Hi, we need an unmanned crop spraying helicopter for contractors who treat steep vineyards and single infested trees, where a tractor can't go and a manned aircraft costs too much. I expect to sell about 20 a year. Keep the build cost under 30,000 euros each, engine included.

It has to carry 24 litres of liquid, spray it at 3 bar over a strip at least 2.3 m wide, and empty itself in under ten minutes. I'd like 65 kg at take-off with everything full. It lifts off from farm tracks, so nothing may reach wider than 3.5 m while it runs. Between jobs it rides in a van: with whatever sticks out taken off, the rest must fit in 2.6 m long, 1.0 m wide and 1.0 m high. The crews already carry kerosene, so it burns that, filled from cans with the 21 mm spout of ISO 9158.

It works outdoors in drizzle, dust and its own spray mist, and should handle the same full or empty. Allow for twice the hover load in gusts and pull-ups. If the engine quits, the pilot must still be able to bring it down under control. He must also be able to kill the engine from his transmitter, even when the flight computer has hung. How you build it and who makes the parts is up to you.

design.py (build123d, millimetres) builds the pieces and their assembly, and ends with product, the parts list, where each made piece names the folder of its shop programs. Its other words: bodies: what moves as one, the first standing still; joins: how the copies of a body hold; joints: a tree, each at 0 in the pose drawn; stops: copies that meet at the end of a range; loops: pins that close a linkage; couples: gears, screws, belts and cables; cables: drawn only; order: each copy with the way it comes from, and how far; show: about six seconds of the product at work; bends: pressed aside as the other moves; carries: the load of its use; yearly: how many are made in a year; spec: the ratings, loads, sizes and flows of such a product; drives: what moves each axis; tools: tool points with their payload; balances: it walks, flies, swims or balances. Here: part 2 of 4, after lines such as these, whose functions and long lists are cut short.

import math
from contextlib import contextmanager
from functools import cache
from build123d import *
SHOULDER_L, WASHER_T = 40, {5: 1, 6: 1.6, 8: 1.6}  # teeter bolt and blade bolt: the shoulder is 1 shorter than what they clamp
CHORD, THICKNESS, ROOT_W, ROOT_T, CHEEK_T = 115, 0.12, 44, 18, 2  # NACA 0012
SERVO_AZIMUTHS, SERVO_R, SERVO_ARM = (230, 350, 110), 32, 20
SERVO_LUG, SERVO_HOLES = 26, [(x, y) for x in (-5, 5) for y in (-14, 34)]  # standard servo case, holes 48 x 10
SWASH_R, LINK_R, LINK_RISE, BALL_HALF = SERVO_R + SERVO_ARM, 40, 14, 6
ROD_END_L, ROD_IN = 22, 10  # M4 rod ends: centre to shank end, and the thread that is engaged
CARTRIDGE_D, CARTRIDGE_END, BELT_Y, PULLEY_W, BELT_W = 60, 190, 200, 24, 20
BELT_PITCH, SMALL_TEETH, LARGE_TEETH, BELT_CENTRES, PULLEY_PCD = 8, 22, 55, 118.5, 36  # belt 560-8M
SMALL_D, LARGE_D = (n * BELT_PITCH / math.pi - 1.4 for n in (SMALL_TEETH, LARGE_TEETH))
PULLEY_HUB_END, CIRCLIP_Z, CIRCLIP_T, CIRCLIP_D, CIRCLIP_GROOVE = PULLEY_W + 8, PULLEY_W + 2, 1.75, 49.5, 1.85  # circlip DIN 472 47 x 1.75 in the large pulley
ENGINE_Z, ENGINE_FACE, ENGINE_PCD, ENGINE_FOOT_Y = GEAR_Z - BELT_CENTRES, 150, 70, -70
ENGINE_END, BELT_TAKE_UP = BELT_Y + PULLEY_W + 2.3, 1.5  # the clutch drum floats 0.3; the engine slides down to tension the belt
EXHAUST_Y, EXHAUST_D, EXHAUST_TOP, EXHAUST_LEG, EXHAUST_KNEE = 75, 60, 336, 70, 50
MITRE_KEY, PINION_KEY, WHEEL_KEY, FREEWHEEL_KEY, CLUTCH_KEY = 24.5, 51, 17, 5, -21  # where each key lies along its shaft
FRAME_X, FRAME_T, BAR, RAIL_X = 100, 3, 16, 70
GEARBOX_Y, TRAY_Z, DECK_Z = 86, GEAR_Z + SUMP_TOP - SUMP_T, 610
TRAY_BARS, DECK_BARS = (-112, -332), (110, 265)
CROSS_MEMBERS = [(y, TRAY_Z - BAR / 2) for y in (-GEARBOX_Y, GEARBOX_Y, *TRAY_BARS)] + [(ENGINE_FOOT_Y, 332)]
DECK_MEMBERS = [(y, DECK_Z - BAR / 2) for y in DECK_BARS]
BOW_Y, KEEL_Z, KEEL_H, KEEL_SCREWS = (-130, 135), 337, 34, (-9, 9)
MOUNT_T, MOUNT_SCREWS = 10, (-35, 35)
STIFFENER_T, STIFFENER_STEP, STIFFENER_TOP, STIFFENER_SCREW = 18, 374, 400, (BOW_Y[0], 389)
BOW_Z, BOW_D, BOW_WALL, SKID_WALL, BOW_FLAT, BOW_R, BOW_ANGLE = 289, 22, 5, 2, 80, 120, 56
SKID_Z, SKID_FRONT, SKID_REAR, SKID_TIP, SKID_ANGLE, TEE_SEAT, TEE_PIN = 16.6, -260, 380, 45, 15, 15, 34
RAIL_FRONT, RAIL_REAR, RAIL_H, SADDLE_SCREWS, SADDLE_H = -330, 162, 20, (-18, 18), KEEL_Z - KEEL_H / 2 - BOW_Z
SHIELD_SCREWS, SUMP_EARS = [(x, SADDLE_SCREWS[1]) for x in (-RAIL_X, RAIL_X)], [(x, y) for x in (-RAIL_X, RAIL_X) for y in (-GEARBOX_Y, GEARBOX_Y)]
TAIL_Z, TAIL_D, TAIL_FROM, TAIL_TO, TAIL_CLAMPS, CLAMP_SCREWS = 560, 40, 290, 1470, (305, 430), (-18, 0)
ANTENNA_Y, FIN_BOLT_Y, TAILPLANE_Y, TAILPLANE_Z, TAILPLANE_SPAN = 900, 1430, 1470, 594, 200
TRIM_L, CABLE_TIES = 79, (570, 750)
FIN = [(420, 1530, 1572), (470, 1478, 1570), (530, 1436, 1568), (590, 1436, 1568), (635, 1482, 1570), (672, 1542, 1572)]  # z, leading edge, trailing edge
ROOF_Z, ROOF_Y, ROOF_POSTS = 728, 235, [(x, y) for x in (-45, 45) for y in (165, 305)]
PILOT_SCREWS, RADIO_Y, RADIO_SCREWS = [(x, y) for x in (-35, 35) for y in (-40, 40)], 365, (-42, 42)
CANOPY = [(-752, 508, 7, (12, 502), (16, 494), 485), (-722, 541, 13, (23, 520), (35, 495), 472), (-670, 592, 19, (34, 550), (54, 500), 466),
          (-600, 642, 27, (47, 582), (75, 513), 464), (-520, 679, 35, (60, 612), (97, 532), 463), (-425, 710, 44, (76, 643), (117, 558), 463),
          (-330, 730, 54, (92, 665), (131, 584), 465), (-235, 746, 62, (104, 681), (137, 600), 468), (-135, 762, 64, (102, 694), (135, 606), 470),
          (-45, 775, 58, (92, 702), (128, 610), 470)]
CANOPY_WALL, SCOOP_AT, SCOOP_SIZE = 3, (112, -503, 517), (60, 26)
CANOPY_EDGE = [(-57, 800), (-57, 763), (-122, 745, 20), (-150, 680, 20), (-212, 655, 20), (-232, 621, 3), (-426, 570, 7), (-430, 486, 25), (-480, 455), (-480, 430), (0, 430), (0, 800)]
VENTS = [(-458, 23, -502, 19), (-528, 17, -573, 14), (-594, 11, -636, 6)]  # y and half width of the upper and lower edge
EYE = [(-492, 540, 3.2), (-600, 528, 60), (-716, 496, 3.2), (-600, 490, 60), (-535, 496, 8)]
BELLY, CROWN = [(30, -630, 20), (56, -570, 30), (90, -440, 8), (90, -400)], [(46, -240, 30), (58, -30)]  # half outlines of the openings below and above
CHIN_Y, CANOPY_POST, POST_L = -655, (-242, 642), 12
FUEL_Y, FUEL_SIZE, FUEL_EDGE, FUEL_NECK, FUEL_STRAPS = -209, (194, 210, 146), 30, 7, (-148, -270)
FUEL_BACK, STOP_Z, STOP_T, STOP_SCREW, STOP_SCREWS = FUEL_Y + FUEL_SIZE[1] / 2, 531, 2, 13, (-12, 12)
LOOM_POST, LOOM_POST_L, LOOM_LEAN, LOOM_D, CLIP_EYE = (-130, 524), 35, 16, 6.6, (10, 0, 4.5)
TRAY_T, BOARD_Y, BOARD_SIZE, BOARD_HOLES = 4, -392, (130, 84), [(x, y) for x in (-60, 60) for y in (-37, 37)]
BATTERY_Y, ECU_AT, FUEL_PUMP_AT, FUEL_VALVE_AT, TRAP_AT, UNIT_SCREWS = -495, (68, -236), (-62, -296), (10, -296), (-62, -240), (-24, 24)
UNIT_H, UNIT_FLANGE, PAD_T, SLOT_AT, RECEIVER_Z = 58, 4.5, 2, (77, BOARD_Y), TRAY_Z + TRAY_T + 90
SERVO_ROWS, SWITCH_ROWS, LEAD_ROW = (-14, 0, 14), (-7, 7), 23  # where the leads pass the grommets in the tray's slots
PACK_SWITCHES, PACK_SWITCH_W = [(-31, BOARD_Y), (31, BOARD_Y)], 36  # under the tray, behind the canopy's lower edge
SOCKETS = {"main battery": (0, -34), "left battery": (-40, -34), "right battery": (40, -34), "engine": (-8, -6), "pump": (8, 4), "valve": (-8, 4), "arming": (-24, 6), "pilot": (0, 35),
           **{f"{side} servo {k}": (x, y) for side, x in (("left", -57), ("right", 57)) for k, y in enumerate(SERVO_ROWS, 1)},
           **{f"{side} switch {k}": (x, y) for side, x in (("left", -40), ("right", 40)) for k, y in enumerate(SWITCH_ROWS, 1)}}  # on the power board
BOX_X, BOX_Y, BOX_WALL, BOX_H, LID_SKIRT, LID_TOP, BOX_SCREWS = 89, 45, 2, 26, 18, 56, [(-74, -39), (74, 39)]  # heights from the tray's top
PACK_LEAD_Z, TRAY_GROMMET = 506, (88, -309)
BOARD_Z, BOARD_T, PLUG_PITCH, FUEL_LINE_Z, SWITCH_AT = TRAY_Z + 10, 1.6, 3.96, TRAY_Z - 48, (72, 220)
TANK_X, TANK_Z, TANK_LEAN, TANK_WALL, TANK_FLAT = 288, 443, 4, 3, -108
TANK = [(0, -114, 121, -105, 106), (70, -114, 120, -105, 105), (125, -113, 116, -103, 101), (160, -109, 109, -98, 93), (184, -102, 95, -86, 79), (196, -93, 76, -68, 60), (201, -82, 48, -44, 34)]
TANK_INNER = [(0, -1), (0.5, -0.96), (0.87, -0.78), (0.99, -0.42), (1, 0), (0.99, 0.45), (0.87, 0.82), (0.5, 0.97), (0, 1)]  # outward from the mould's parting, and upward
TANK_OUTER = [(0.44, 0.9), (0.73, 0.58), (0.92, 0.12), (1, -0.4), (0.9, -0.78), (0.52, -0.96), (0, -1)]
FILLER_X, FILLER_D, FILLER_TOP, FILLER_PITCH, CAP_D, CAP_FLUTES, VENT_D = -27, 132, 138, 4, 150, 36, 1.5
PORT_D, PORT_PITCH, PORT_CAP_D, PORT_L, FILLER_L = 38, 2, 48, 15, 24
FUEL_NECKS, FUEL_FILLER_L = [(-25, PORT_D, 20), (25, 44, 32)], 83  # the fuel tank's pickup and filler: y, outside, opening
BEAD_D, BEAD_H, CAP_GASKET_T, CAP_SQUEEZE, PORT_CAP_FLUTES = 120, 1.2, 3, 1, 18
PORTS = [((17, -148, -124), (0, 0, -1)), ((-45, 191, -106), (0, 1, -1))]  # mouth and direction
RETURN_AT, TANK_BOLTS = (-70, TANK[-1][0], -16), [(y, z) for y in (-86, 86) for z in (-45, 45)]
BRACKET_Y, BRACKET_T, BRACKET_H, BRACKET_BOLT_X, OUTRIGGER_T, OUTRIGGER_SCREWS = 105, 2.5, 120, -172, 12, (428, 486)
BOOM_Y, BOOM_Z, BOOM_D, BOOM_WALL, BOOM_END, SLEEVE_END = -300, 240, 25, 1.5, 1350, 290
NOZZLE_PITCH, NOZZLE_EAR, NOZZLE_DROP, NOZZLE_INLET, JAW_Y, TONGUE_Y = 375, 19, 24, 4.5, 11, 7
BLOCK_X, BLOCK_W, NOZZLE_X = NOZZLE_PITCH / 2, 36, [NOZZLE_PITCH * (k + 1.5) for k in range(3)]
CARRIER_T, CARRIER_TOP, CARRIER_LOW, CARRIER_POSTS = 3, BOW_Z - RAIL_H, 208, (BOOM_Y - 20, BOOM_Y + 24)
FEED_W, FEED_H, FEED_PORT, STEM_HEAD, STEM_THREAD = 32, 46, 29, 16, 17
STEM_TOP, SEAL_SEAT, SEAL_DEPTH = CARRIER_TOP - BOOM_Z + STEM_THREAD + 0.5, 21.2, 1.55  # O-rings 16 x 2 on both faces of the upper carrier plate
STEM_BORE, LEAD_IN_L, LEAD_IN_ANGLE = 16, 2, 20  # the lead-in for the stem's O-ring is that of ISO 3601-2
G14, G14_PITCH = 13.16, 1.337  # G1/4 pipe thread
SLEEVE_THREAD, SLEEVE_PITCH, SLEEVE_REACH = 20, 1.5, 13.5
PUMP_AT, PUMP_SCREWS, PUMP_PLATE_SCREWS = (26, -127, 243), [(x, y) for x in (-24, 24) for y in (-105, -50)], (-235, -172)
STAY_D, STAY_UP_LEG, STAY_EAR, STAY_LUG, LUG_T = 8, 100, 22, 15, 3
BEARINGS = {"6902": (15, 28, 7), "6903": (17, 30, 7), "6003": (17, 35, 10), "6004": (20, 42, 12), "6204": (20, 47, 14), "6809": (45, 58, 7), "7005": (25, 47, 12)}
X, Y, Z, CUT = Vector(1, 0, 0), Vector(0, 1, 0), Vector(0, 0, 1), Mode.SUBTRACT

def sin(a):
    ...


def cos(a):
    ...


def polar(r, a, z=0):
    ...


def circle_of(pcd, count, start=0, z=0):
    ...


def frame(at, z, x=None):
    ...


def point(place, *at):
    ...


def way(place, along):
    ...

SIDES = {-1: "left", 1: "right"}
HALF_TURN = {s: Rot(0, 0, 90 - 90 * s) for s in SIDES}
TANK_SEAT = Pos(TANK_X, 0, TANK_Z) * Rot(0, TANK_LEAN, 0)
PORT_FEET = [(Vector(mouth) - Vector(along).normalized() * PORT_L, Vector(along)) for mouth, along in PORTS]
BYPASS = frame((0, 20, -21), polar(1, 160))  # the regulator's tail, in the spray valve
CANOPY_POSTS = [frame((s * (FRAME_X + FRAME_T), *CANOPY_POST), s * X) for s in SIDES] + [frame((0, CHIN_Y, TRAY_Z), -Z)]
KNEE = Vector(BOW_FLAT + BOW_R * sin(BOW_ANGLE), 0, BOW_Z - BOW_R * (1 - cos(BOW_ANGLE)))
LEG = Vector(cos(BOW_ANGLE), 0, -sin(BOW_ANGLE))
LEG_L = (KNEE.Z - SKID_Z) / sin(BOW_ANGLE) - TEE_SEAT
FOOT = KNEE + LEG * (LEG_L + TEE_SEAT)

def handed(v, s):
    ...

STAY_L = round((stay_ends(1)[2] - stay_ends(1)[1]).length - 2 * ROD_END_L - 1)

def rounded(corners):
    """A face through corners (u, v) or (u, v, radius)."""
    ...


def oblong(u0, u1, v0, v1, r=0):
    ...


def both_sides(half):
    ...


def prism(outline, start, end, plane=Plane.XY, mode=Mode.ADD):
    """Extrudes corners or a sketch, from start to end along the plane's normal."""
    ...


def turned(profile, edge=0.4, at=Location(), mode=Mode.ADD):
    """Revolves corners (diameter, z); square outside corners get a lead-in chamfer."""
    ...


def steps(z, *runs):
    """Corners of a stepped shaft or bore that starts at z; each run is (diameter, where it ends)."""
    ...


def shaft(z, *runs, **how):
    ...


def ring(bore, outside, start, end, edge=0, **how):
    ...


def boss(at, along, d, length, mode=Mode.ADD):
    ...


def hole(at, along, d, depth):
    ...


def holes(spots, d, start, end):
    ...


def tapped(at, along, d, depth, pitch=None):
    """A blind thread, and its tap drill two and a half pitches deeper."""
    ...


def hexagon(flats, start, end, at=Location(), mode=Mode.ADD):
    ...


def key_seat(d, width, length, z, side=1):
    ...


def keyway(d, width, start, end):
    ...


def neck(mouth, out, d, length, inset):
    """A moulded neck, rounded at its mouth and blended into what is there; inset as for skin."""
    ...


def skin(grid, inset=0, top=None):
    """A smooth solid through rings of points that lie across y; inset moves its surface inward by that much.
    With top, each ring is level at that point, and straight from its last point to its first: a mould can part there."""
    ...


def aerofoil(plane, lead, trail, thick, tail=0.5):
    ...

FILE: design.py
def make_heat_shield():
    # Keeps the exhaust's heat off the rear bow and the hose that links the tanks
    with BuildPart() as p:
        prism(both_sides([(RAIL_X + 9, -13, 3), (RAIL_X + 9, 30, 6), (50, 75, 8)]), 0, 1)
        holes(SHIELD_SCREWS, 5.5, 0, 1)
    return p.part


# ---- Frame and landing gear
SIDE_SCREWS = CROSS_MEMBERS[:-1] + [(BOW_Y[1], KEEL_Z + z) for z in KEEL_SCREWS] + [(y, TAIL_Z + z) for y in TAIL_CLAMPS for z in CLAMP_SCREWS]
ENGINE_SCREWS = CROSS_MEMBERS[-1:] + [(ENGINE_FACE + MOUNT_T / 2, ENGINE_Z + z) for z in MOUNT_SCREWS]
FRONT_KEEL_SCREWS = [(BOW_Y[0], KEEL_Z + z) for z in KEEL_SCREWS]
OUTRIGGER_Y = [s * (BRACKET_Y - OUTRIGGER_T / 2) for s in SIDES]


def make_side_plate():
    edge = [(-144, 318, 6), (172, 318, 20), (275, 430, 40), (320, 528, 30), (444, 528, 8), (444, 585, 10), (285, DECK_Z, 30), (80, DECK_Z, 8), (80, 490, 8), (-80, 490, 8), (-80, 560, 12),
            (-215, 590, 20), (-230, 658, 8), (-254, 658, 8), (-275, 590, 20), (-344, 520, 20), (-344, 462, 8), (-120, 462, 12), (-120, 424, 8), (-138, STIFFENER_TOP + 3, 4), (-144, 358, 6)]
    windows = [oblong(-80, -8, 356, 452, 14), oblong(8, 80, 356, 452, 14), [(124, 462, 10), (268, 462, 10), (286, 580, 10), (124, 580, 10)], [(174, 350, 6), (256, 444, 6), (174, 444, 8)], oblong(326, 410, 544, 576, 12)]
    with BuildPart() as p:
        prism(edge, 0, FRAME_T)
        for window in windows:
            prism(window, 0, FRAME_T, mode=CUT)
        holes([*SIDE_SCREWS, *FRONT_KEEL_SCREWS, STIFFENER_SCREW, *DECK_MEMBERS, *((y, z) for y in OUTRIGGER_Y for z in OUTRIGGER_SCREWS)], 5.5, 0, FRAME_T)
        for y, z in ENGINE_SCREWS:
            prism(oblong(y - 2.75, y + 2.75, z - 2.75 - BELT_TAKE_UP, z + 2.75 + BELT_TAKE_UP, 2.75), 0, FRAME_T, mode=CUT)
        holes([CANOPY_POST, LOOM_POST, *((FUEL_BACK + STOP_SCREW, STOP_Z + z) for z in STOP_SCREWS)], 4.5, 0, FRAME_T)
    return p.part


def make_cross_member():
    with BuildPart() as p:
        Box(2 * FRAME_X, 12, BAR)
        holes([(s * RAIL_X, 0) for s in SIDES], 5, -BAR / 2, BAR / 2)
        for s in SIDES:
            tapped((s * FRAME_X, 0, 0), -s * X, 5, 11)
    return p.part


def make_keel():
    with BuildPart() as p:
        Box(2 * FRAME_X, 12, KEEL_H)
        for s in SIDES:
            tapped((s * RAIL_X, 0, -KEEL_H / 2), Z, 5, 12)
            for z in KEEL_SCREWS:
                tapped((s * FRAME_X, 0, z), -s * X, 5, 11)
    return p.part


def make_keel_stiffener():
    # Leads the front bow's load up into the side plate; x points outward from the plate, y up
    low = KEEL_Z - KEEL_H / 2
    with BuildPart() as p:
        prism([(0, low), (STIFFENER_T, low, 2), (STIFFENER_T, STIFFENER_STEP, 1), (12, STIFFENER_STEP, 4.5), (12, STIFFENER_TOP, 2), (0, STIFFENER_TOP)], -6, 6)
        for _, z in FRONT_KEEL_SCREWS:
            hole((0, z, 0), X, 5.5, STIFFENER_T)
        hole((0, STIFFENER_SCREW[1], 0), X, 5, STIFFENER_T)
    return p.part


def make_loom_post():
    with BuildPart() as p:
        boss((0, 0, 0), Z, 8, LOOM_POST_L)
        tapped((0, 0, 0), Z, 4, 10)
        tapped((0, 0, LOOM_POST_L), -Z, 4, 10)
    return p.part


def make_tank_stop():
    # Keeps the fuel tank off the gearbox
    with BuildPart() as p:
        prism(angle_section(STOP_SCREW + 7, FUEL_EDGE + 12, STOP_T), -20, 20, Plane.YZ)
        holes([(x, STOP_SCREW) for x in STOP_SCREWS], 4.5, 0, STOP_T)
    return p.part


def make_saddle():
    with BuildPart() as p:
        prism(both_sides([(25, 1), (25, 20, 3), (9, SADDLE_H, 2)]), -BAR / 2, BAR / 2)
        holes([(0, 0)], BOW_D, -BAR / 2, BAR / 2)
        shaft(0, (9.5, SADDLE_H - 10), (5.5, SADDLE_H), edge=0, at=frame((0, 0, 0), Y), mode=CUT)
        for x in SADDLE_SCREWS:
            tapped((x, 1, 0), Y, 5, 11)
    return p.part


def make_rail():
    # Carries the boom, and closes both bow clamps
    with BuildPart() as p:
        prism(oblong(RAIL_FRONT, RAIL_REAR, -RAIL_H, 0, 1), -BAR / 2, BAR / 2, Plane.YZ)
        for y in BOW_Y:
            hole((-BAR / 2, y, 0), X, BOW_D, BAR)
        prism(oblong(BOW_Y[0] + 32, BOW_Y[1] - 32, -RAIL_H + 4, -4, 6), -BAR / 2, BAR / 2, Plane.YZ, CUT)
        holes([(0, y + v) for y in BOW_Y for v in SADDLE_SCREWS], 5.5, -RAIL_H, 0)
        holes([(0, y) for y in CARRIER_POSTS + PUMP_PLATE_SCREWS], 5, -RAIL_H, 0)
    return p.part


def bent_tube(path, wall):
    with BuildSketch(Plane(path @ 0, z_dir=path % 0)) as section:
        Circle(BOW_D / 2)
        Circle(BOW_D / 2 - wall, mode=CUT)
    sweep(section.sketch, path)


def make_bow():
    end, corner = KNEE + LEG * LEG_L, Vector(BOW_FLAT + BOW_R * sin(BOW_ANGLE / 2) / cos(BOW_ANGLE / 2), 0, BOW_Z)
    with BuildPart() as p:
        with BuildLine() as path:
            FilletPolyline(handed(end, -1), handed(corner, -1), corner, end, radius=BOW_R)
        bent_tube(path.wire(), BOW_WALL)
        for s in SIDES:
            hole(handed(FOOT - LEG * TEE_PIN, s) - Y * BOW_D, Y, 4, 2 * BOW_D)
    return p.part


def make_skid():
    corner = Vector(0, SKID_FRONT - BOW_R * sin(SKID_ANGLE / 2) / cos(SKID_ANGLE / 2), 0)
    with BuildPart() as p:
        with BuildLine() as path:
            FilletPolyline((0, SKID_REAR, 0), corner, corner + Vector(0, -cos(SKID_ANGLE), sin(SKID_ANGLE)) * (SKID_FRONT - corner.Y + SKID_TIP), radius=BOW_R)
        bent_tube(path.wire(), SKID_WALL)
    return p.part


def make_skid_tee():
    with BuildPart() as p:
        turned([(0, -14), (18, -14), (30, -8), (30, 46), (BOW_D + 0.1, 46), (BOW_D + 0.1, TEE_SEAT), (16, TEE_SEAT), (16, 0), (0, 0)])
        hole((0, -20, 0), Y, BOW_D + 0.1, 40)
        hole((0, -20, TEE_PIN), Y, 4, 40)
    return p.part


def cable_slot(wider=0):
    return oblong(-8 - wider, 8 + wider, -30 - wider, 30 + wider, 7 + wider)


def make_nose_tray():
    with BuildPart() as p:
        prism(both_sides([(22, CHIN_Y - 9, 6), (22, -548, 2), (58, -548, 10), (58, -475, 6), (BOX_X, -441, 10), (97, -345, 20), (97, -104, 5)]), 0, TRAY_T)
        prism(oblong(-72, 72, -190, -122, 14), 0, TRAY_T, mode=CUT)
        holes([(x, BOARD_Y + y) for x, y in BOX_SCREWS], 4, 0, TRAY_T)
        holes(both_sides([TRAY_GROMMET]), 8, 0, TRAY_T)
        holes([(s * RAIL_X, y) for s in SIDES for y in TRAY_BARS], 5.5, 0, TRAY_T)
        holes([(0, CHIN_Y)], 4.5, 0, TRAY_T)
        holes([(x, BOARD_Y + y) for x, y in BOARD_HOLES], 4.2, 0, TRAY_T)
        holes([(x + u, y) for x, y in (ECU_AT, FUEL_PUMP_AT, FUEL_VALVE_AT, TRAP_AT, *PACK_SWITCHES) for u in UNIT_SCREWS], 3, 0, TRAY_T)
        for s in SIDES:
            prism(cable_slot(), 0, TRAY_T, Plane((s * SLOT_AT[0], SLOT_AT[1], 0)), CUT)
    return p.part


def box_outline(wider=0):
    return oblong(-BOX_X - wider, BOX_X + wider, -BOX_Y - wider, BOX_Y + wider, 8 + wider)


def lead_notches():
    for name in ("left battery", "main battery", "right battery"):
        x, z = SOCKETS[name][0], PACK_LEAD_Z - TRAY_Z - TRAY_T
        prism(oblong(x - 6, x + 6, z - 4.5, z + 4.5), BOX_Y - 5, BOX_Y + 5, Plane.XZ, CUT)


def make_board_box():
    # With the tray as its floor and the lid over it, it keeps spray and rain off the power board
    with BuildPart() as p:
        prism(box_outline(), 0, BOX_H)
        prism(box_outline(-BOX_WALL), 0, BOX_H, mode=CUT)
        for x, y in BOX_SCREWS:
            boss((x, y, 0), Z, 10, BOX_H)
        holes(BOX_SCREWS, 4.5, 0, BOX_H)
        lead_notches()
    return p.part


def make_board_lid():
    # Its skirt overlaps the box, so that water runs off outside
    with BuildPart() as p:
        prism(box_outline(BOX_WALL + 0.3), LID_SKIRT, LID_TOP)
        fillet(p.edges().group_by(Axis.Z)[-1], 2)
        prism(box_outline(0.3), LID_SKIRT, LID_TOP - BOX_WALL, mode=CUT)
        chamfer(p.faces().sort_by(Axis.Z)[0].inner_wires()[0].edges(), 0.6)
        for x, y in BOX_SCREWS:
            boss((x, y, BOX_H), Z, 9, LID_TOP - BOX_H)
        boss((*SOCKETS["pilot"], LID_TOP), -Z, 16, TRAY_T)
        holes(BOX_SCREWS, 4.5, BOX_H, LID_TOP)
        holes([SOCKETS["pilot"]], 8, BOX_H, LID_TOP)
        lead_notches()
    return p.part


def make_battery_pad():
    with BuildPart() as p:
        prism(both_sides([(22, -83, 2), (22, -52, 2), (57, -52, 10), (57, 55, 3)]), 0, PAD_T)
    return p.part


def angle_section(foot, leg, t):
    """An L of sheet, bent at an inside radius of one thickness; the outer corner is the origin."""
    return [(0, 0, 2 * t), (foot, 0), (foot, t), (t, t, t), (t, leg), (0, leg)]


def make_firewall():
    with BuildPart() as p:
        prism(angle_section(24, 135, 1), -84, 84, Plane.YZ)
        holes([(s * RAIL_X, 15) for s in SIDES], 5.5, 0, 1)
    return p.part


def make_deck():
    with BuildPart() as p:
        prism(both_sides([(90, 98, 6), (90, 278, 10), (54, 320, 20), (54, 395, 8)]), 0, 2)
        prism(oblong(-32, 32, 125, 285, 14), 0, 2, mode=CUT)
        holes([(s * RAIL_X, y) for s in SIDES for y in DECK_BARS], 5.5, 0, 2)
        holes(ROOF_POSTS, 4.5, 0, 2)
        holes([(x, RADIO_Y) for x in RADIO_SCREWS], 3.4, 0, 2)
        holes([SWITCH_AT], 6.2, 0, 2)
    return p.part


def make_roof_post():
    with BuildPart() as p:
        boss((0, 0, DECK_Z + 2), Z, 8, ROOF_Z - DECK_Z - 2)
        tapped((0, 0, DECK_Z + 2), Z, 4, 10)
        tapped((0, 0, ROOF_Z), -Z, 4, 10)
    return p.part


def make_roof():
    with BuildPart() as p:
        prism(oblong(-82, 82, -90, 90, 30), -8, 3)
        fillet(p.edges().group_by(Axis.Z)[-1], 4)
        prism(oblong(-79, 79, -87, 87, 27), -8, 0, mode=CUT)
        holes([(x, y - ROOF_Y) for x, y in ROOF_POSTS] + PILOT_SCREWS, 4.5, 0, 3)
    return p.part


# ---- Canopy and tail
@cache
def canopy_body(inset):
    grid = []
    for y, top, hood, flank, wide, low in CANOPY:
        high = top - low
        half = [(0.42 * wide[0], low + 0.009 * high), (0.8 * wide[0], low + 0.04 * high), (0.96 * wide[0], low + 0.42 * (wide[1] - low)), wide, (0.3 * flank[0] + 0.7 * wide[0], (flank[1] + wide[1]) / 2), flank,
                (0.6 * hood + 0.4 * flank[0], 0.7 * top + 0.3 * flank[1]), (0.85 * hood, top - 0.018 * high)]
        grid.append([Vector(x, y, z) for x, z in [(0, low), *half, (0, top), *[(-u, v) for u, v in half[::-1]]]])
    with BuildSketch() as scoop:
        Ellipse(SCOOP_SIZE[1] + inset, SCOOP_SIZE[0] + inset)
        split(bisect_by=Plane.YZ)
    with BuildPart() as p:
        add(skin(grid, inset))
        for s in SIDES:
            place = Pos(handed(Vector(SCOOP_AT), s)) * Rot(0, 0, -13 * s) * HALF_TURN[s]
            revolve(place * scoop.sketch, Axis(place.position, way(place, Y)), mode=CUT)
        for post in CANOPY_POSTS[:2]:
            turned([(0, 0), (12 + inset, 0), (20 + inset, 4), (50 + inset, 34), (0, 34)], 0, post * Pos(0, 0, POST_L + CANOPY_WALL - inset), CUT)
        turned([(0, 0), (17 - inset, 0), (27 - inset, -5), (0, -5)], 0, CANOPY_POSTS[2] * Pos(0, 0, POST_L + CANOPY_WALL - inset))
    return p.part


def vents():
    return [both_sides([(w1, y1, 3.2), (w0, y0, 3.2)]) for y0, w0, y1, w1 in VENTS]


def make_canopy():
    with BuildPart() as p:
        add(canopy_body(0))
        add(canopy_body(CANOPY_WALL), mode=CUT)
        for outline in (CANOPY_EDGE, EYE):
            prism(outline, -200, 200, Plane.YZ, CUT)
        prism(both_sides(BELLY), 440, 479, mode=CUT)
        for outline in (both_sides(CROWN), *vents()):
            prism(outline, 590, 800, mode=CUT)
        for post in CANOPY_POSTS:
            hole(point(post, 0, 0, POST_L), way(post, Z), 4.5, CANOPY_WALL)
    return p.part


def make_tail_clamp():
    with BuildPart() as p:
        prism(both_sides([(FRAME_X, -27), (FRAME_X, 8), (28, 8, 5), (22, 22, 8), (11, 26, 4), (11, 38, 2)]), -6, 6)
        holes([(0, 0)], TAIL_D, -6, 6)
        prism(oblong(-1.6, 1.6, 0, 40), -6, 6, mode=CUT)
        hole((0, 33, 0), X, 4.5, 12)
        hole((0, 33, 0), -X, 4, 12)
        for s in SIDES:
            prism(oblong(s * 32, s * 80, -19, 0, 7), -6, 6, mode=CUT)
            for y in CLAMP_SCREWS:
                tapped((s * FRAME_X, y, 0), -s * X, 5, 11)
    return p.part


def make_tail_boom():
    with BuildPart() as p:
        ring(TAIL_D - 2, TAIL_D, TAIL_FROM, TAIL_TO)
        hole((-TAIL_D, 0, FIN_BOLT_Y), X, 4.2, 2 * TAIL_D)
    return p.part


def make_trim_weight():
    # Keeps the centre of gravity within 12 mm of the masts from full to empty, so that hovering takes 2 of the 5 degrees of teeter
    with BuildPart() as p:
        shaft(-TRIM_L / 2, (TAIL_D - 2.4, TRIM_L / 2), edge=1)
        hole((-TAIL_D, 0, 0), X, 4.2, 2 * TAIL_D)
    return p.part


def make_fin():
    socket = frame((0, 0, TAIL_Z), Y)
    with BuildPart() as p:
        loft([Face(aerofoil(Plane((0, 0, z), Y, Z), lead, trail, 5 + (trail - lead) / 25)) for z, lead, trail in FIN])
        turned([(0, 1410), (TAIL_D + 6, 1410), (TAIL_D + 6, TAIL_TO + 4), (34, TAIL_TO + 30), (14, TAIL_TO + 58), (0, TAIL_TO + 62)], at=socket)
        turned([(0, 1400), (TAIL_D + 0.3, 1400), (TAIL_D + 0.3, TAIL_TO), (36, TAIL_TO), (26, TAIL_TO + 28), (0, TAIL_TO + 50)], 0, socket, CUT)
        prism(oblong(TAILPLANE_Y + 9.8, TAILPLANE_Y + 120, TAILPLANE_Z - 4.1, TAILPLANE_Z + 4.1), -20, 20, Plane.YZ, CUT)
        for s in SIDES:
            boss((s * 21, FIN_BOLT_Y, TAIL_Z), s * X, 11, 3)
        hole((-TAIL_D, FIN_BOLT_Y, TAIL_Z), X, 4.3, 2 * TAIL_D)
    return p.part


def make_tailplane():
    half = TAILPLANE_SPAN / 2
    with BuildPart() as p:
        loft([Face(aerofoil(Plane.YZ.offset(x), lead, 98, thick)) for x, lead, thick in ((-half, 42, 4), (0, 12, 7), (half, 42, 4))], ruled=True)
        prism(oblong(-7, 7, 10, 99), -4, 4)
    return p.part


# ---- Tanks
@cache
def tank_body(inset):
    """The spray tank as it leaves the mould (inset 0), or the room in it."""
    grid = []
    for y, inner, outer, low, top in [(-r[0], *r[1:]) for r in TANK[:0:-1]] + TANK:
        grid.append([])
        for section, side, port in ((TANK_INNER, inner, PORTS[1]), (TANK_OUTER, outer, PORTS[0])):
            for u, v in section:
                parting = FILLER_X if v > 0 else port[0][0]
                grid[-1].append(Vector(parting + u * (side - parting), y, (low + top + v * (top - low)) / 2))
    with BuildPart() as p:
        add(skin(grid, inset, len(TANK_INNER) - 1))
        prism(oblong(-150, TANK_FLAT + inset, -250, 250), -150, 150, mode=CUT)
        neck((FILLER_X, 0, FILLER_TOP - FILLER_L), Z, FILLER_D, 60, inset)
        for foot, along in PORT_FEET:
            neck(foot, along, PORT_D, 40, inset)
    return p.part


def make_spray_tank():
    with BuildPart() as p:
        add(tank_body(0))
        add(tank_body(TANK_WALL), mode=CUT)
        hole((FILLER_X, 0, FILLER_TOP - FILLER_L), -Z, FILLER_D - 20, 6)
        for foot, along in PORT_FEET:
            hole(foot, -along, 20, 6)
        hole(RETURN_AT, -Y, 8, 6)
        for y, z in TANK_BOLTS:
            hole((TANK_FLAT, y, z), X, 9, 6)
    return p.part


def make_filler_neck():
    # Spin-welded into the tank, like the port spigots
    with BuildPart() as p:
        turned(steps(-FILLER_L - TANK_WALL, (FILLER_D - 20.1, -FILLER_L), (FILLER_D - 6, 7 - FILLER_L), (FILLER_D, -BEAD_H), (BEAD_D + 3, 0)) + steps(0, (BEAD_D - 3, -BEAD_H), (FILLER_D - 26, -FILLER_L - TANK_WALL)))
    return p.part


def make_port_spigot():
    with BuildPart() as p:
        turned(steps(-PORT_L - TANK_WALL, (19.9, -PORT_L), (PORT_D - 3, 4 - PORT_L), (PORT_D, 0)) + steps(0, (14, -PORT_L - TANK_WALL)))
    return p.part


def make_tank_cap():
    # z = 0 is the face that presses on the gasket
    with BuildPart() as p:
        turned([(0, 0), (FILLER_D + 1, 0), (FILLER_D + 1, -8), (FILLER_D, -8), (FILLER_D, -24), (FILLER_D + 8, -25), (FILLER_D + 8, -29), (CAP_D, -29), (CAP_D, 0), (CAP_D - 8, 4), (104, 5), (84, 14), (72, 14), (64, 4), (0, 4)])
        holes(circle_of(CAP_D + 5, CAP_FLUTES), 8, -24, 6)
        holes([(0, 0)], VENT_D, 0, 4)  # lets air in as the pump draws
    return p.part


def make_cap_gasket():
    # Closed-cell foam: the neck's 3 mm bead sinks in by a third with about 100 N, which a hand gives
    with BuildPart() as p:
        ring(FILLER_D - 24, FILLER_D + 0.8, 0, CAP_GASKET_T)
    return p.part


def port_cap():
    with BuildPart() as p:
        turned([(0, 0), (PORT_D + 0.6, 0), (PORT_D + 0.6, -4), (PORT_D, -4), (PORT_D, -16), (PORT_CAP_D, -16), (PORT_CAP_D, -10), (PORT_CAP_D - 3, -9), (PORT_CAP_D - 3, 6), (PORT_CAP_D - 7, 8), (0, 8)])
    return p.part


def make_drain_cap():
    with BuildPart() as p:
        add(port_cap())
        holes([(0, 0)], 28, 5, 8)
        holes(circle_of(PORT_CAP_D, PORT_CAP_FLUTES), 5, -9, 8)
    return p.part


def make_outlet_cap():
    with BuildPart() as p:
        add(port_cap())
        holes([(0, 0)], G14, 0, 8)
    return p.part


def make_port_gasket():
    with BuildPart() as p:
        ring(20, PORT_D + 0.4, 0, 2)
    return p.part


def make_tank_bracket():
    with BuildPart() as p:
        prism(angle_section(34, TANK_FLAT - BRACKET_BOLT_X + 8, BRACKET_T), -BRACKET_H / 2, BRACKET_H / 2, Plane.YZ)
        for y, x in TANK_BOLTS[2:]:
            hole((x, BRACKET_Y + BRACKET_T - y, 0), Z, 6.6, BRACKET_T)
            hole((x, 0, TANK_FLAT - 1 - BRACKET_BOLT_X), Y, 6.6, BRACKET_T)
    return p.part


def make_backing_strip():
    # Spreads the rivet nuts' pull over the tank's wall
    with BuildPart() as p:
        prism(oblong(-20, 20, -58, 58, 10), 0, 2)
        holes([(0, z) for _, z in TANK_BOLTS[:2]], 9.1, 0, 2)
    return p.part


def make_outrigger():
    bolts = [point(TANK_SEAT, BRACKET_BOLT_X, 0, z) for _, z in TANK_BOLTS[:2]]
    with BuildPart() as p:
        prism(oblong(FRAME_X + FRAME_T, FRAME_X + FRAME_T + 25, -OUTRIGGER_T / 2, OUTRIGGER_T / 2), 398, 512)
        for at in bolts:
            hole(at - Y * OUTRIGGER_T / 2, Y, 6, OUTRIGGER_T)
        for z in OUTRIGGER_SCREWS:
            tapped((FRAME_X + FRAME_T, 0, z), X, 5, 11)
    return p.part


@cache
def fuel_body(inset):
    with BuildPart() as p:
        Box(*(size - 2 * inset for size in FUEL_SIZE))
        fillet(p.edges(), FUEL_EDGE - inset)
        for y, d, _ in FUEL_NECKS:
            neck((0, y, FUEL_SIZE[2] / 2 + FUEL_NECK), Z, d, 40, inset)
    return p.part


def make_fuel_tank():
    with BuildPart() as p:
        add(fuel_body(0))
        add(fuel_body(TANK_WALL), mode=CUT)
        for y, _, opening in FUEL_NECKS:
            hole((0, y, FUEL_SIZE[2] / 2 + FUEL_NECK), -Z, opening, 6)
    return p.part


def make_fuel_filler():
    # Spin-welded into the tank. It rises to the canopy's opening, and takes the 21 mm spout of ISO 9158
    _, d, opening = FUEL_NECKS[1]
    with BuildPart() as p:
        turned(steps(-FUEL_FILLER_L - TANK_WALL, (opening - 0.1, -FUEL_FILLER_L), (d - 3, 4 - FUEL_FILLER_L), (PORT_D, 0)) + steps(0, (27, -FUEL_FILLER_L - TANK_WALL)))
        ring(PORT_D - 3, d, -PORT_L, 4 - PORT_L, mode=CUT)
    return p.part


# ---- Spray boom
def make_carrier_plate():
    with BuildPart() as p:
        prism(both_sides([(RAIL_X + 25, -34, 30), (BLOCK_X + 32, -24, 14), (BLOCK_X + 32, 24, 14), (RAIL_X + 25, 34, 30)]), 0, CARRIER_T)
        holes([(s * BLOCK_X, 0) for s in SIDES], 16.3, 0, CARRIER_T)
        holes([(s * RAIL_X, y - BOOM_Y) for s in SIDES for y in CARRIER_POSTS], 5.5, 0, CARRIER_T)
        holes([(x, -16) for x in UNIT_SCREWS], 3, 0, CARRIER_T)
        holes([(0, -16)], 18, 0, CARRIER_T)
    return p.part


def make_carrier_post():
    with BuildPart() as p:
        ring(6, 10, CARRIER_LOW, CARRIER_TOP - CARRIER_T)
    return p.part

def make_boom_block():
    low, top = CARRIER_LOW - BOOM_Z, CARRIER_TOP - CARRIER_T - BOOM_Z
    with BuildPart() as p:
        prism(oblong(-BLOCK_W / 2 + 2, BLOCK_W / 2 + 4, -BLOCK_W / 2, BLOCK_W / 2, 3), low + 10, top - 6)
        boss((0, 0, low), Z, 31, top - low)
        mouth = STEM_BORE + 2 * LEAD_IN_L * sin(LEAD_IN_ANGLE) / cos(LEAD_IN_ANGLE)
        turned([(0, low), (mouth, low), (STEM_BORE, low + LEAD_IN_L), (STEM_BORE, top), (0, top)], 0, mode=CUT)
        hole((0, 0, top), -Z, SEAL_SEAT, SEAL_DEPTH)
        tapped((BLOCK_W / 2 + 4, 0, 0), -X, SLEEVE_THREAD, SLEEVE_REACH + 2.5, SLEEVE_PITCH)
    return p.part


def make_feed_block():
    with BuildPart() as p:
        prism(oblong(-FEED_W / 2, FEED_W / 2, -FEED_W / 2, FEED_W / 2, 6), 0, FEED_H - 6)
        boss((0, 0, 0), Z, 24, FEED_H)
        tapped((0, 0, 0), Z, 16, STEM_THREAD + 3, 1.5)
        hole((0, 0, 0), Z, SEAL_SEAT, SEAL_DEPTH)
        hole((0, 0, FEED_H), -Z, G14, 12)
        holes([(0, 0)], 11.8, 0, FEED_H)
        hole((-FEED_W / 2, 0, FEED_PORT), X, G14, 10)
        hole((-FEED_W / 2, 0, FEED_PORT), X, 11.8, FEED_W / 2)
    return p.part


def make_boom_stem():
    # A banjo bolt: it clamps the boom block, and feeds the middle nozzle and, round its waist, the boom, at whatever angle it comes tight
    low, top = CARRIER_LOW - CARRIER_T - BOOM_Z, STEM_TOP
    with BuildPart() as p:
        shaft(low - STEM_HEAD, (25, low), (15.95, -15.4), (12.8, -12.6), (15.95, -4.5), (13, 4.5), (15.95, top - STEM_THREAD - 3), (13.6, top - STEM_THREAD), (16, top))
        holes([(0, 0)], 7, low - STEM_HEAD, top)
        tapped((0, 0, low - STEM_HEAD), Z, G14, 10, G14_PITCH)
        hole((-10, 0, 0), X, 5, 20)
        for s in SIDES:
            prism(oblong(-15, 15, s * 11, s * 15), low - STEM_HEAD, low - 4, mode=CUT)
    return p.part


def make_boom_sleeve():
    start = BLOCK_X + BLOCK_W / 2 + 4
    with BuildPart() as p:
        shaft(-SLEEVE_REACH, (SLEEVE_THREAD, -2.5), (SLEEVE_THREAD - 2.3, 0), (BOOM_D + 1, SLEEVE_END - start), (BOOM_D - 2 * BOOM_WALL - 0.15, SLEEVE_END - start + 30))
        holes([(0, 0)], 7, -SLEEVE_REACH, SLEEVE_END)
    return p.part


def make_boom_tube():
    with BuildPart() as p:
        ring(BOOM_D - 2 * BOOM_WALL, BOOM_D, SLEEVE_END, BOOM_END)
        for z in NOZZLE_X:
            hole((0, 0, z + NOZZLE_INLET), X, 6, BOOM_D)
    return p.part


def make_boom_plug():
    with BuildPart() as p:
        turned(steps(-14, (29, 24), (21, 28), (24, 42)) + steps(42, (14, 0), (BOOM_D + 0.15, -14)))
    return p.part


def make_boom_cap():
    with BuildPart() as p:
        turned([(0, 0), (24.6, 0), (24.6, -4), (24, -4), (24, -18), (42, -18), (42, 2), (36, 6), (0, 6)])
        holes(circle_of(47, 10), 8, -13, 6)
    return p.part


def make_boom_gasket():
    with BuildPart() as p:
        ring(12, 24.4, 0, 2)
    return p.part


def make_stay():
    with BuildPart() as p:
        boss((0, 0, 0), Z, STAY_D, STAY_L)
        tapped((0, 0, 0), Z, 4, 12)
        tapped((0, 0, STAY_L), -Z, 4, 12)
    return p.part


def make_stay_clamp():
    with BuildPart() as p:
        with BuildSketch() as plan:
            Circle(BOW_D / 2 + 4)
            add(rounded(oblong(0, STAY_EAR + 6, -8, 8, 2)))
            fillet([v for v in plan.vertices() if 0 < v.X < BOW_D / 2 + 4], 3.5)
        prism(plan.sketch, -6, 6)
        holes([(0, 0)], BOW_D, -6, 6)
        prism(oblong(0, 40, -1.6, 1.6), -6, 6, mode=CUT)
        hole((STAY_EAR, 0, 0), Y, 4.5, 8)
        hole((STAY_EAR, 0, 0), -Y, 4, 8)
    return p.part


def make_stay_lug():
    with BuildPart() as p:
        prism(angle_section(STAY_LUG + 7, STAY_LUG + 5, LUG_T), -7, 7, Plane.YZ)
        hole((0, STAY_LUG, 0), Z, 4.3, LUG_T)
        hole((0, 0, STAY_LUG), Y, 4.3, LUG_T)
    return p.part


def make_pump_plate():
    with BuildPart() as p:
        prism(oblong(-RAIL_X - 9, RAIL_X + 9, PUMP_PLATE_SCREWS[0] - 9, PUMP_PLATE_SCREWS[1] + 9, 6), 0, 2)
        holes([(s * RAIL_X, y) for s in SIDES for y in PUMP_PLATE_SCREWS], 5.5, 0, 2)
        holes([(PUMP_AT[0] + x, PUMP_AT[1] + y) for x, y in PUMP_SCREWS], 4.5, 0, 2)
    return p.part


def make_power_board():
    with BuildPart() as p:
        prism(oblong(-BOARD_SIZE[0] / 2, BOARD_SIZE[0] / 2, -BOARD_SIZE[1] / 2, BOARD_SIZE[1] / 2), 0, BOARD_T)
        holes(BOARD_HOLES, 3.2, 0, BOARD_T)
    return p.part


# ---- Standard parts
def make_cap_screw(d, length):
    with BuildPart() as p:
        shaft(-length, (d, 0), ({3: 5.5, 4: 7, 5: 8.5, 6: 10, 8: 13}[d], d), edge=0.1 * d)
        hexagon({3: 2.5, 4: 3, 5: 4, 6: 5, 8: 6}[d], 0.45 * d, d, mode=CUT)
    return p.part


def make_button_screw(d, length):
    head = d * (1.9 if d < 6 else 1.75)
    with BuildPart() as p:
        turned([(0, -length), (d, -length), (d, 0), (head, 0), (head, 0.08 * d), (0.9 * head, 0.22 * d), (0.7 * head, 0.42 * d), (0.42 * head, 0.55 * d), (0, 0.55 * d)])
        hexagon({3: 2, 4: 2.5, 5: 3, 6: 3.7}[d], 0.2 * d, d, mode=CUT)
    return p.part


def make_sunk_screw():
    with BuildPart() as p:
        turned([(0, -8), (3, -8), (3, -1.85), (6.7, 0), (0, 0)], 0.3)
        hexagon(2, -1.3, 0, mode=CUT)
    return p.part


def make_shoulder_bolt(d, thread, reach, head, high, length=SHOULDER_L):
    with BuildPart() as p:
        shaft(-length - reach, (thread, -length), (d - 0.03, 0), (head, high), edge=0.5)
        hexagon(d / 2, 1, high, mode=CUT)
    return p.part


def make_rivet():
    dome, grip = [(10.5, 0), (9, 1.4), (6.5, 2.6), (3.5, 3.3), (0, 3.6)], ROOT_T + 2 * CHEEK_T
    with BuildPart() as p:
        turned([(d, -grip - z) for d, z in dome[::-1]] + [(6, -grip), (6, 0)] + dome, 0)
    return p.part


def make_stud():
    with BuildPart() as p:
        shaft(-2 * ROD_IN, (4, 0))
        hexagon(2, -2.5, 0, mode=CUT)
    return p.part


def make_locknut(d):
    flats, body, high = {3: (5.5, 2.4, 4), 4: (7, 3.2, 5), 5: (8, 4.7, 6.2), 6: (10, 5.2, 7), 8: (13, 6.8, 9.2)}[d]
    with BuildPart() as p:
        hexagon(flats, 0, body)
        turned([(0, body), (0.94 * flats, body), (0.8 * flats, high), (0, high)])
        holes([(0, 0)], d, 0, high)
    return p.part


def make_dowel(d, length):
    with BuildPart() as p:
        shaft(0, (d, length), edge=0.1 * d)
    return p.part


def make_ring(bore, outside, width):
    with BuildPart() as p:
        ring(bore, outside, 0, width)
    return p.part


def make_inner_ring(size):
    bore, outside, width = BEARINGS[size]
    return make_ring(bore, bore + 0.32 * (outside - bore), width)


def make_outer_ring(size):
    bore, outside, width = BEARINGS[size]
    return make_ring(bore + 0.32 * (outside - bore) + 0.1, outside, width)


def make_freewheel_inner():
    with BuildPart() as p:
        ring(20, 31, 0, 14)
        keyway(20, 6, 0, 14)
    return p.part


def make_freewheel_outer():
    with BuildPart() as p:
        ring(31.1, 47, 0, 14)
        key_seat(47, 3, 20, 7)
    return p.part


def make_o_ring(bore):
    with BuildPart() as p:
        Torus(bore / 2 + 1, 1)
    return p.part


def make_key(width, length, form="A"):
    with BuildPart() as p:
        prism(oblong(-width / 2, width / 2, -length / 2, length / 2, {"A": width / 2, "B": 0}[form]), 0, width, Plane.YZ)
    return p.part


def make_tab_washer():
    # MB4: its inner tab lies in the mast's slot, and one outer tab is bent into the nut
    with BuildPart() as p:
        with BuildSketch() as star:
            Circle(13)
            with PolarLocations(15, 10, 360 / 11, 3600 / 11):
                Rectangle(6, 3.8)
            Circle(10.05, mode=CUT)
        prism(star.sketch, 0, 1)
        prism(oblong(-11, -8.5, -1.9, 1.9), 0, 1)
        prism([(12, 0), (14.2, 0), (14.2, -3), (15.2, -3), (15.2, 1, 1), (12, 1)], -1.9, 1.9, Plane.XZ)
    return p.part


def make_mast_nut():
    with BuildPart() as p:
        ring(20, 32, 0, 6, 0.5)
        with PolarLocations(16, 4):
            Box(4, 4, 12, mode=CUT)
    return p.part


def make_circlip():
    # Snap ring SW 45: it has no lugs, and so spreads and turns inside the fixed ring's shoulder
    with BuildPart() as p:
        ring(43.8, 48.4, 0, 1.5)
        prism(oblong(0, 30, -2, 2), 0, 1.5, mode=CUT)
    return p.part


def make_pulley_circlip():
    with BuildPart() as p:
        with BuildSketch() as clip:
            Circle(CIRCLIP_D / 2)
            with Locations((1, 0)):
                Circle(CIRCLIP_D / 2 - 3.4, mode=CUT)
            with Locations((CIRCLIP_D / 2, 0)):
                Rectangle(12, 14, mode=CUT)
            with PolarLocations(CIRCLIP_D / 2 - 3.9, 2, -22, 88):
                Circle(2.5)
                Circle(1.25, mode=CUT)
        prism(clip.sketch, 0, CIRCLIP_T)
    return p.part


def make_ball(d, bore, half, collar=0):
    with BuildPart() as p:
        Sphere(d / 2)
        if collar:
            Cylinder(collar / 2, 2 * half)
        Box(d, d, 2 * half, mode=Mode.INTERSECT)
        holes([(0, 0)], bore, -half, half)
    return p.part


def make_ball_race():
    with BuildPart() as p:
        Cylinder(17.5, 12)
        Sphere(14.55, mode=CUT)
    return p.part


def make_rod_end():
    with BuildPart() as p:
        shaft(-2.25, (14, 2.25))
        turned([(0, 5), (4.2, 5), (4.4, 7), (7, 10), (7, ROD_END_L), (4, ROD_END_L), (4, 10), (0, 10)], at=frame((0, 0, 0), X))
        Sphere(4.55, mode=CUT)
    return p.part


def make_stepped(start, *runs, bore=0):
    with BuildPart() as p:
        shaft(start, *runs, edge=0.3)
        if bore:
            holes([(0, 0)], bore, start, runs[-1][1])
    return p.part


def make_plug(high):
    with BuildPart() as p:
        shaft(-7, (8, 0), (14, 1.5), (9, high))
        hexagon(12, 1.5, 5.5)
    return p.part


def make_sight_glass():
    with BuildPart() as p:
        shaft(-8, (10, 0), (16, 1.5))
        hexagon(14, 1.5, 6)
        holes([(0, 0)], 8, 4, 6)
    return p.part


# ---- Bought units
def make_servo_case():
    with BuildPart() as p:
        prism(oblong(-10, 10, -10, 30, 2), -55, -18)
        prism(oblong(-9.5, 9.5, -17, 37, 1.5), -SERVO_LUG, 3 - SERVO_LUG)
        boss((0, 0, -18), Z, 15, 2)
        holes(SERVO_HOLES, 3.4, -SERVO_LUG, 3 - SERVO_LUG)
        holes([(0, 0)], 6.06, -28, -16)
    return p.part


def make_servo_horn():
    with BuildPart() as p:
        prism([(-7, -7.5, 6.5), (SERVO_ARM + 4.5, -4, 3.5), (SERVO_ARM + 4.5, 4, 3.5), (-7, 7.5, 6.5)], -BALL_HALF - 8, -BALL_HALF)
        boss((0, 0, -27.9), Z, 6, 14)
        holes([(SERVO_ARM, 0)], 4, -BALL_HALF - 8, 0)
    return p.part


def make_engine():
    # z runs aft, y points down
    foot = ENGINE_Z - CROSS_MEMBERS[-1][1] - BAR / 2
    with BuildPart() as p:
        turned([(0, -95), (96, -95), (110, -85), (110, 22), (98, 32), (98, 38), (110, 42), (110, 108), (88, 116), (88, ENGINE_FACE), (49.9, ENGINE_FACE), (49.9, ENGINE_FACE + 8), (22.1, ENGINE_FACE + 8), (22.1, 120), (0, 120)])
        prism(both_sides([(RAIL_X + 9, foot), (RAIL_X + 9, foot - 4), (56, foot - 4, 4), (50, 10)]), ENGINE_FOOT_Y - 8, ENGINE_FOOT_Y + 8)
        boss((0, 0, EXHAUST_Y), Y, EXHAUST_D - 2.4, ENGINE_Z - EXHAUST_TOP + 6)
        boss((0, 0, EXHAUST_Y), Y, EXHAUST_D, ENGINE_Z - EXHAUST_TOP)
        hole((0, 0, EXHAUST_Y), Y, EXHAUST_D - 5, 90)
        for s in SIDES:
            hole((s * RAIL_X, foot, ENGINE_FOOT_Y), -Y, 5.5, 4)
        holes(circle_of(ENGINE_PCD, 4, 45), 5, ENGINE_FACE - 12, ENGINE_FACE)
    return p.part


def make_intake_screen():
    with BuildPart() as p:
        turned([(0, -95), (94, -95), (94, -104), (84, -120), (62, -132), (40, -136), (0, -136)])
    return p.part


def make_starter():
    with BuildPart() as p:
        boss((0, 0, -136), -Z, 38, 44)
        fillet(p.edges().sort_by(Axis.Z)[0], 14)
    return p.part


def make_engine_shaft():
    with BuildPart() as p:
        shaft(120.1, (22, BELT_Y - 32), (17, ENGINE_END))
        key_seat(17, 5, 12, BELT_Y + CLUTCH_KEY)
        hole((0, 0, ENGINE_END), -Z, 5, 12)
    return p.part


def make_clutch_shoes():
    with BuildPart() as p:
        ring(17, 69.9, -32, -10)
        with Locations((0, 0, -21)), PolarLocations(28, 3):
            Box(20, 4, 22, mode=CUT)
        keyway(17, 5, -32, -10)
    return p.part


def make_clutch_drum():
    with BuildPart() as p:
        turned(steps(-30, (76, 0), (24.95, PULLEY_W + 2)) + steps(PULLEY_W + 2, (17.05, -10), (70, -30)))
        holes(circle_of(PULLEY_PCD, 4), 4, -10, 0)
    return p.part


def band(large_d, small_d, centres, thick, wide):
    """A band round two circles, the small one along y."""
    slope = math.degrees(math.asin((large_d - small_d) / 2 / centres))
    for extra, mode in ((thick, Mode.ADD), (0, CUT)):
        large = [polar(large_d / 2 + extra, a) for a in (180 - slope, 270, slope)]
        small = [polar(small_d / 2 + extra, a) + Y * centres for a in (slope, 90, 180 - slope)]
        run = Wire([Edge.make_three_point_arc(*large), Edge.make_line(large[2], small[0]), Edge.make_three_point_arc(*small), Edge.make_line(small[2], large[0])])
        prism(Face(run), 0, wide, mode=mode)


def make_belt():
    with BuildPart() as p:
        band(LARGE_D, SMALL_D, BELT_CENTRES, 2.5, BELT_W)
    return p.part


def make_cable_tie():
    with BuildPart() as p:
        band(TAIL_D, 4, TAIL_D / 2 + 2, 1, 3.6)
    return p.part


def make_edge_strip():
    # Its membrane closes the slot, and is pierced for each lead
    with BuildPart() as p:
        prism(cable_slot(), 0, TRAY_T)
        for z in (-0.8, TRAY_T):
            prism(cable_slot(1.5), z, z + 0.8)
        prism(cable_slot(-0.8), -0.8, TRAY_T, mode=CUT)
        holes([(0, y) for y in SERVO_ROWS], 3.2, 0, TRAY_T + 1)
        holes([(0, y) for y in SWITCH_ROWS], 3.7, 0, TRAY_T + 1)
        holes([(0, s * LEAD_ROW) for s in SIDES], 7.8, 0, TRAY_T + 1)
    return p.part


def make_loom_clip():
    with BuildPart() as p:
        prism(oblong(-5, CLIP_EYE[0], -5, 5), 0, 2)
        boss(Vector(CLIP_EYE) - Y * 5, Y, 2 * CLIP_EYE[2], 10)
        hole(Vector(CLIP_EYE) - Y * 5, Y, LOOM_D, 10)
        holes([(0, 0)], 4.3, 0, 2)
    return p.part


def make_loom_tie():
    with BuildPart() as p:
        ring(LOOM_D, LOOM_D + 2.4, -1.8, 1.8)
        prism(oblong(LOOM_D / 2 + 0.4, LOOM_D / 2 + 5, -2.5, 2.5, 0.8), -3, 3)
    return p.part


def make_hose_clip(bore):
    """A worm-drive clip with the hose's end in it."""
    r = bore / 2 + 4.5
    with BuildPart() as p:
        ring(bore, 2 * r, 0, 9)
        prism(oblong(r - 2, r + 6.5, 0.5, 8.5, 2), -6, 6, Plane.XZ)
        hexagon(6, 6, 11, frame((r + 2.8, 0, 4.5), Y))
    return p.part


def make_strap(wide, high, radius):
    with BuildPart() as p:
        for extra, mode in ((1.2, Mode.ADD), (0, CUT)):
            prism(both_sides([(wide / 2 + extra, -extra, extra), (wide / 2 + extra, high + extra, radius + extra)]), -10, 10, Plane.XZ, mode)
    return p.part


def make_box(wide, long, high, radius=3):
    with BuildPart() as p:
        prism(oblong(-wide / 2, wide / 2, 0, high, radius), -long / 2, long / 2, Plane.XZ)
    return p.part


def make_flanged(wide, long, high, screws=UNIT_SCREWS, radius=3, nipples=()):
    with BuildPart() as p:
        prism(oblong(screws[0] - 5, screws[1] + 5, -7, 7, 3), 0, UNIT_FLANGE)
        prism(oblong(-wide / 2, wide / 2, -long / 2, long / 2, radius), 0, high)
        for along in nipples:
            boss((0, 0, high - 10), along, 5, wide / 2 + 8)
        holes([(x, 0) for x in screws], 3.3, 0, UNIT_FLANGE)
    return p.part


def make_flight_controller():
    with BuildPart() as p:
        prism(oblong(-40, 40, -47, 47, 4), -40, 0)
        holes(PILOT_SCREWS, 4, -9, 0)
    return p.part


def make_antenna():
    with BuildPart() as p:
        boss((0, -10, 0), Y, TAIL_D + 5, 20)
        turned([(0, 0), (18, 0), (18, 26), (56, 26), (56, 34), (44, 40), (0, 41)])
        hole((0, -10, 0), Y, TAIL_D, 20)
    return p.part


def make_switch():
    with BuildPart() as p:
        for y in (-2.4, 2.4):
            prism(oblong(-5, 5, y - 0.4, y + 0.4), -17, -12)
        prism(oblong(-6.5, 6.5, -6, 6), -12, -2)
        shaft(-3, (6, 5), (3, 15))
    return p.part


def make_thin_nut(d):
    flats, high = {4: (7, 2), 6: (10, 3.2)}[d]
    with BuildPart() as p:
        hexagon(flats, 0, high)
        holes([(0, 0)], d, 0, high)
    return p.part


def make_canopy_post():
    with BuildPart() as p:
        shaft(-10, (4, 0), (12, POST_L))
        hole((0, 0, POST_L), -Z, 4, 6)
    return p.part


def passage(*runs, bore):
    """The body and the waterway of a fitting; each run is (start, direction, diameter, length)."""
    for start, along, d, length in runs:
        boss(start, along, d, length)
    for start, along, d, length in runs:
        hole(start, along, bore, length)


def make_elbow(hose):
    with BuildPart() as p:
        shaft(-8, (G14, 0), (24, 6), (hose + 7, 1.5 * hose + 13))
        boss((0, 0, hose + 8), X, hose + 3, 2 * hose + 16)
        hole((0, 0, -8), Z, 0.75 * hose, 1.5 * hose + 16)
        hole((0, 0, hose + 8), X, 0.7 * hose, 50)
    return p.part


def make_suction_tee():
    with BuildPart() as p:
        passage(((-11, 0, 0), X, 19, 22), ((-28, 0, 0), X, 16, 56), ((0, 0, 0), -Y, 16, 28), bore=10)
    return p.part


def make_bypass_tee():
    with BuildPart() as p:
        boss((0, 0, 0), X, 13, 28)
        passage(((0, 0, -11), Z, 19, 22), ((0, 0, -28), Z, 16, 56), bore=10)
        hole((0, 0, 0), X, 7, 28)
    return p.part


def make_shut_off_tap():
    with BuildPart() as p:
        boss((0, 0, 0), -X, 12, 18)
        prism(oblong(-26, -18, -3.5, 3.5, 1), -17, 17)
        passage(((0, 0, -14), Z, 26, 28), ((0, 0, -28), Z, 16, 56), bore=10)
    return p.part


def make_feed_tee():
    with BuildPart() as p:
        hexagon(21, 0, 10)
        passage(((0, 0, -9), Z, G14, 9), ((0, 0, 0), Z, 20, 52), ((0, 0, 52), Z, 13, 20), ((0, 0, 30), X, 13, 30), bore=7)
    return p.part


def make_hose_tail():
    with BuildPart() as p:
        hexagon(21, 0, 12)
        passage(((0, 0, -9), Z, G14, 9), ((0, 0, 0), Z, 13, 40), bore=7)
    return p.part


def make_bleed_tap():
    with BuildPart() as p:
        shaft(-9, (G14, 0), (16, 5), (8, 36), (15, 54), (6, 62))
        prism(oblong(-12, 12, -14, -6, 2), 39, 51)
        holes([(0, 0)], 3, -9, 62)
    return p.part


def make_gauge():
    with BuildPart() as p:
        shaft(-10, (G14, 0), (12, 20))
        hexagon(14, 0, 9)
        turned([(0, -14), (58, -14), (63, -10), (63, 14), (55, 14), (55, 10), (0, 10)], 1, frame((0, 0, 43), -Y))
    return p.part


def make_dial():
    with BuildPart() as p:
        shaft(0, (55, 1), (7, 2.5), edge=0)
        prism([(-1.5, 0), (-0.4, -22), (0.4, -22), (1.5, 0)], 1, 2)
        with Locations((0, 0, 1)), PolarLocations(23, 11, -45, 297):
            Box(5, 0.8, 0.6, mode=CUT)
    return p.part


def make_nozzle_body(clamp):
    with BuildPart() as p:
        if clamp:
            prism(oblong(-TONGUE_Y, TONGUE_Y, -25, 0), -10, 10, Plane.YZ)
            hole((-10, 0, 0), X, BOOM_D + 2.4, 20)  # the seat of the saddle seal
            shaft(-15, (5.8, -10), at=Pos(NOZZLE_INLET, 0, 0))  # stands in the tube's hole
            hole((0, -TONGUE_Y, -NOZZLE_EAR), Y, 4.3, 2 * TONGUE_Y)
        shaft(-62, *([(18, -25)] if clamp else [(18, -27), (G14, -18)]))
        turned([(0, 0), (16, 0), (16, 14), (34, 14), (34, 30), (26, 36), (0, 36)], 1, frame((0, 0, -37), X))
        holes([(NOZZLE_INLET, 0) if clamp else (0, 0)], 3, -40, 0)
        hole((0, 0, -37), X, 4, 12)
        holes([(0, 0)], 5, -62, -34)
        hole((36, 0, -37), -X, 8, 6)
        turned([(12, -84), (20, -84), (25, -72), (25, -58), (16, -58), (16, -62), (12, -62)])
        for s in SIDES:
            prism([(s * 10, -80), (s * 15, -70), (s * 15, -61), (s * 10, -59)], -2, 2, Plane.XZ)
    return p.part


def make_nozzle_jaw():
    # Two are bolted to the body's tongue; their upper ears stand apart, so that the upper screw draws them round the tube
    with BuildPart() as p:
        prism(oblong(-JAW_Y, JAW_Y, -25, 25, 2), -10, 10, Plane.YZ)
        boss((-10, 0, 0), X, BOOM_D + 7, 20)
        hole((-10, 0, 0), X, BOOM_D, 20)
        prism([(-20, -30), (TONGUE_Y, -30), (TONGUE_Y, 0), (0.75, 0), (0.75, 30), (-20, 30)], -10, 10, Plane.YZ, CUT)
        for s in SIDES:
            hole((0, 0, s * NOZZLE_EAR), Y, 4.3, JAW_Y)
    return p.part


def make_nozzle_seal():
    # 1.5 thick, and squeezed to 1.2 round the inlet
    with BuildPart() as p:
        ring(BOOM_D, BOOM_D + 3, -10, 10, at=frame((0, 0, 0), X))
        prism(oblong(-10, 10, 0.5 - TONGUE_Y, TONGUE_Y - 0.5), -20, 0, mode=Mode.INTERSECT)
        holes([(NOZZLE_INLET, 0)], 5.8, -20, 0)
    return p.part


def make_spray_pump():
    # The head is the origin; the motor points forward, and its foot up
    foot = BOW_Z - PUMP_AT[2]
    with BuildPart() as p:
        prism(oblong(-30, 30, -30, 30, 9), -22, 22, Plane.XZ)
        turned([(0, 22), (62, 22), (62, 112), (54, 120), (0, 120)], at=frame((0, 0, 0), -Y))
        prism(oblong(-30, 30, -112, -43, 4), foot - 9, foot)
        prism(oblong(-14, 14, -108, -47), 20, foot - 9)
        holes(PUMP_SCREWS, 4, foot - 9, foot)
        hole((0, 0, 0), -X, G14, 30)
        hole((0, -8, 0), Y, 9, 30)
        hole((0, 22, 0), -Y, G14, 11)
    return p.part


def make_spray_valve():
    # Bypass regulator and solenoid valve in one body. The regulator lies first, and spills through its own tail, also with the solenoid shut
    with BuildPart() as p:
        prism(oblong(-16, 16, 0, 82, 5), -14, 14)
        boss((0, 20, 0), -Z, 24, 30)
        boss((0, 62, 0), Z, 28, 46)
        passage(((0, -9, 0), Y, G14, 76), ((0, 62, 0), -X, 13, 36), (BYPASS.position, way(BYPASS, Z), 13, 36), bore=7)
        hole((0, 20, 0), -Z, 6, 25)
    return p.part


def make_rivet_nut():
    with BuildPart() as p:
        shaft(-15, (9, 0), (16, 1), edge=0)
        hole((0, 0, 1), -Z, 6, 14)
    return p.part


# ---- Where each copy sits, what it moves with, and the order in which they go together
AT, BODIES, JOINS, ORDER, JOINTS, LOOPS, DRIVES, STOPS, BENDS = {}, {"frame": []}, [], [], [], [], [], [], []
BENCH = [ORDER]


def numbers(v):
    return [round(c, 4) for c in Vector(v)]


def copy(piece, at, body="frame", **joins):
    AT.setdefault(piece, []).append(at)
    name = f"{piece}-{len(AT[piece])}"
    BODIES.setdefault(body, []).append(name)
    JOINS.extend([name, other, how] for how, others in joins.items() for other in ([others] if isinstance(others, str) else others))
    return name


def step(names, along=None, travel=60, **how):
    BENCH[-1].append({"put": names, **(how or ({"from": numbers(along), "travel": travel} if BENCH[-1] else {}))})


def put(piece, at, along=Z, travel=60, body="frame", **joins):
    """One copy, which comes in from its own direction `along`."""
    name = copy(piece, at, body, **joins)
    step([name], way(at, along), travel)
    return name


def screws(piece, place, spots, out=Z, body="frame"):
    """Screws whose heads bear at these points of a place, and look toward `out`."""
    step([copy(piece, place * frame(at, out), body) for at in spots], way(place, out), int(piece.split("x")[-1]) + 2)


def bearing(size, at, along, inner, outer, travel=40, on=(), into=()):
    # Tight journals are k5 and drawn at their nominal size; those rings go in with retaining compound
    names = [copy(f"Bearing {size} inner", at, inner, press=on), copy(f"Bearing {size} outer", at, outer, press=into)]
    step(names, way(at, along), travel)
    return names
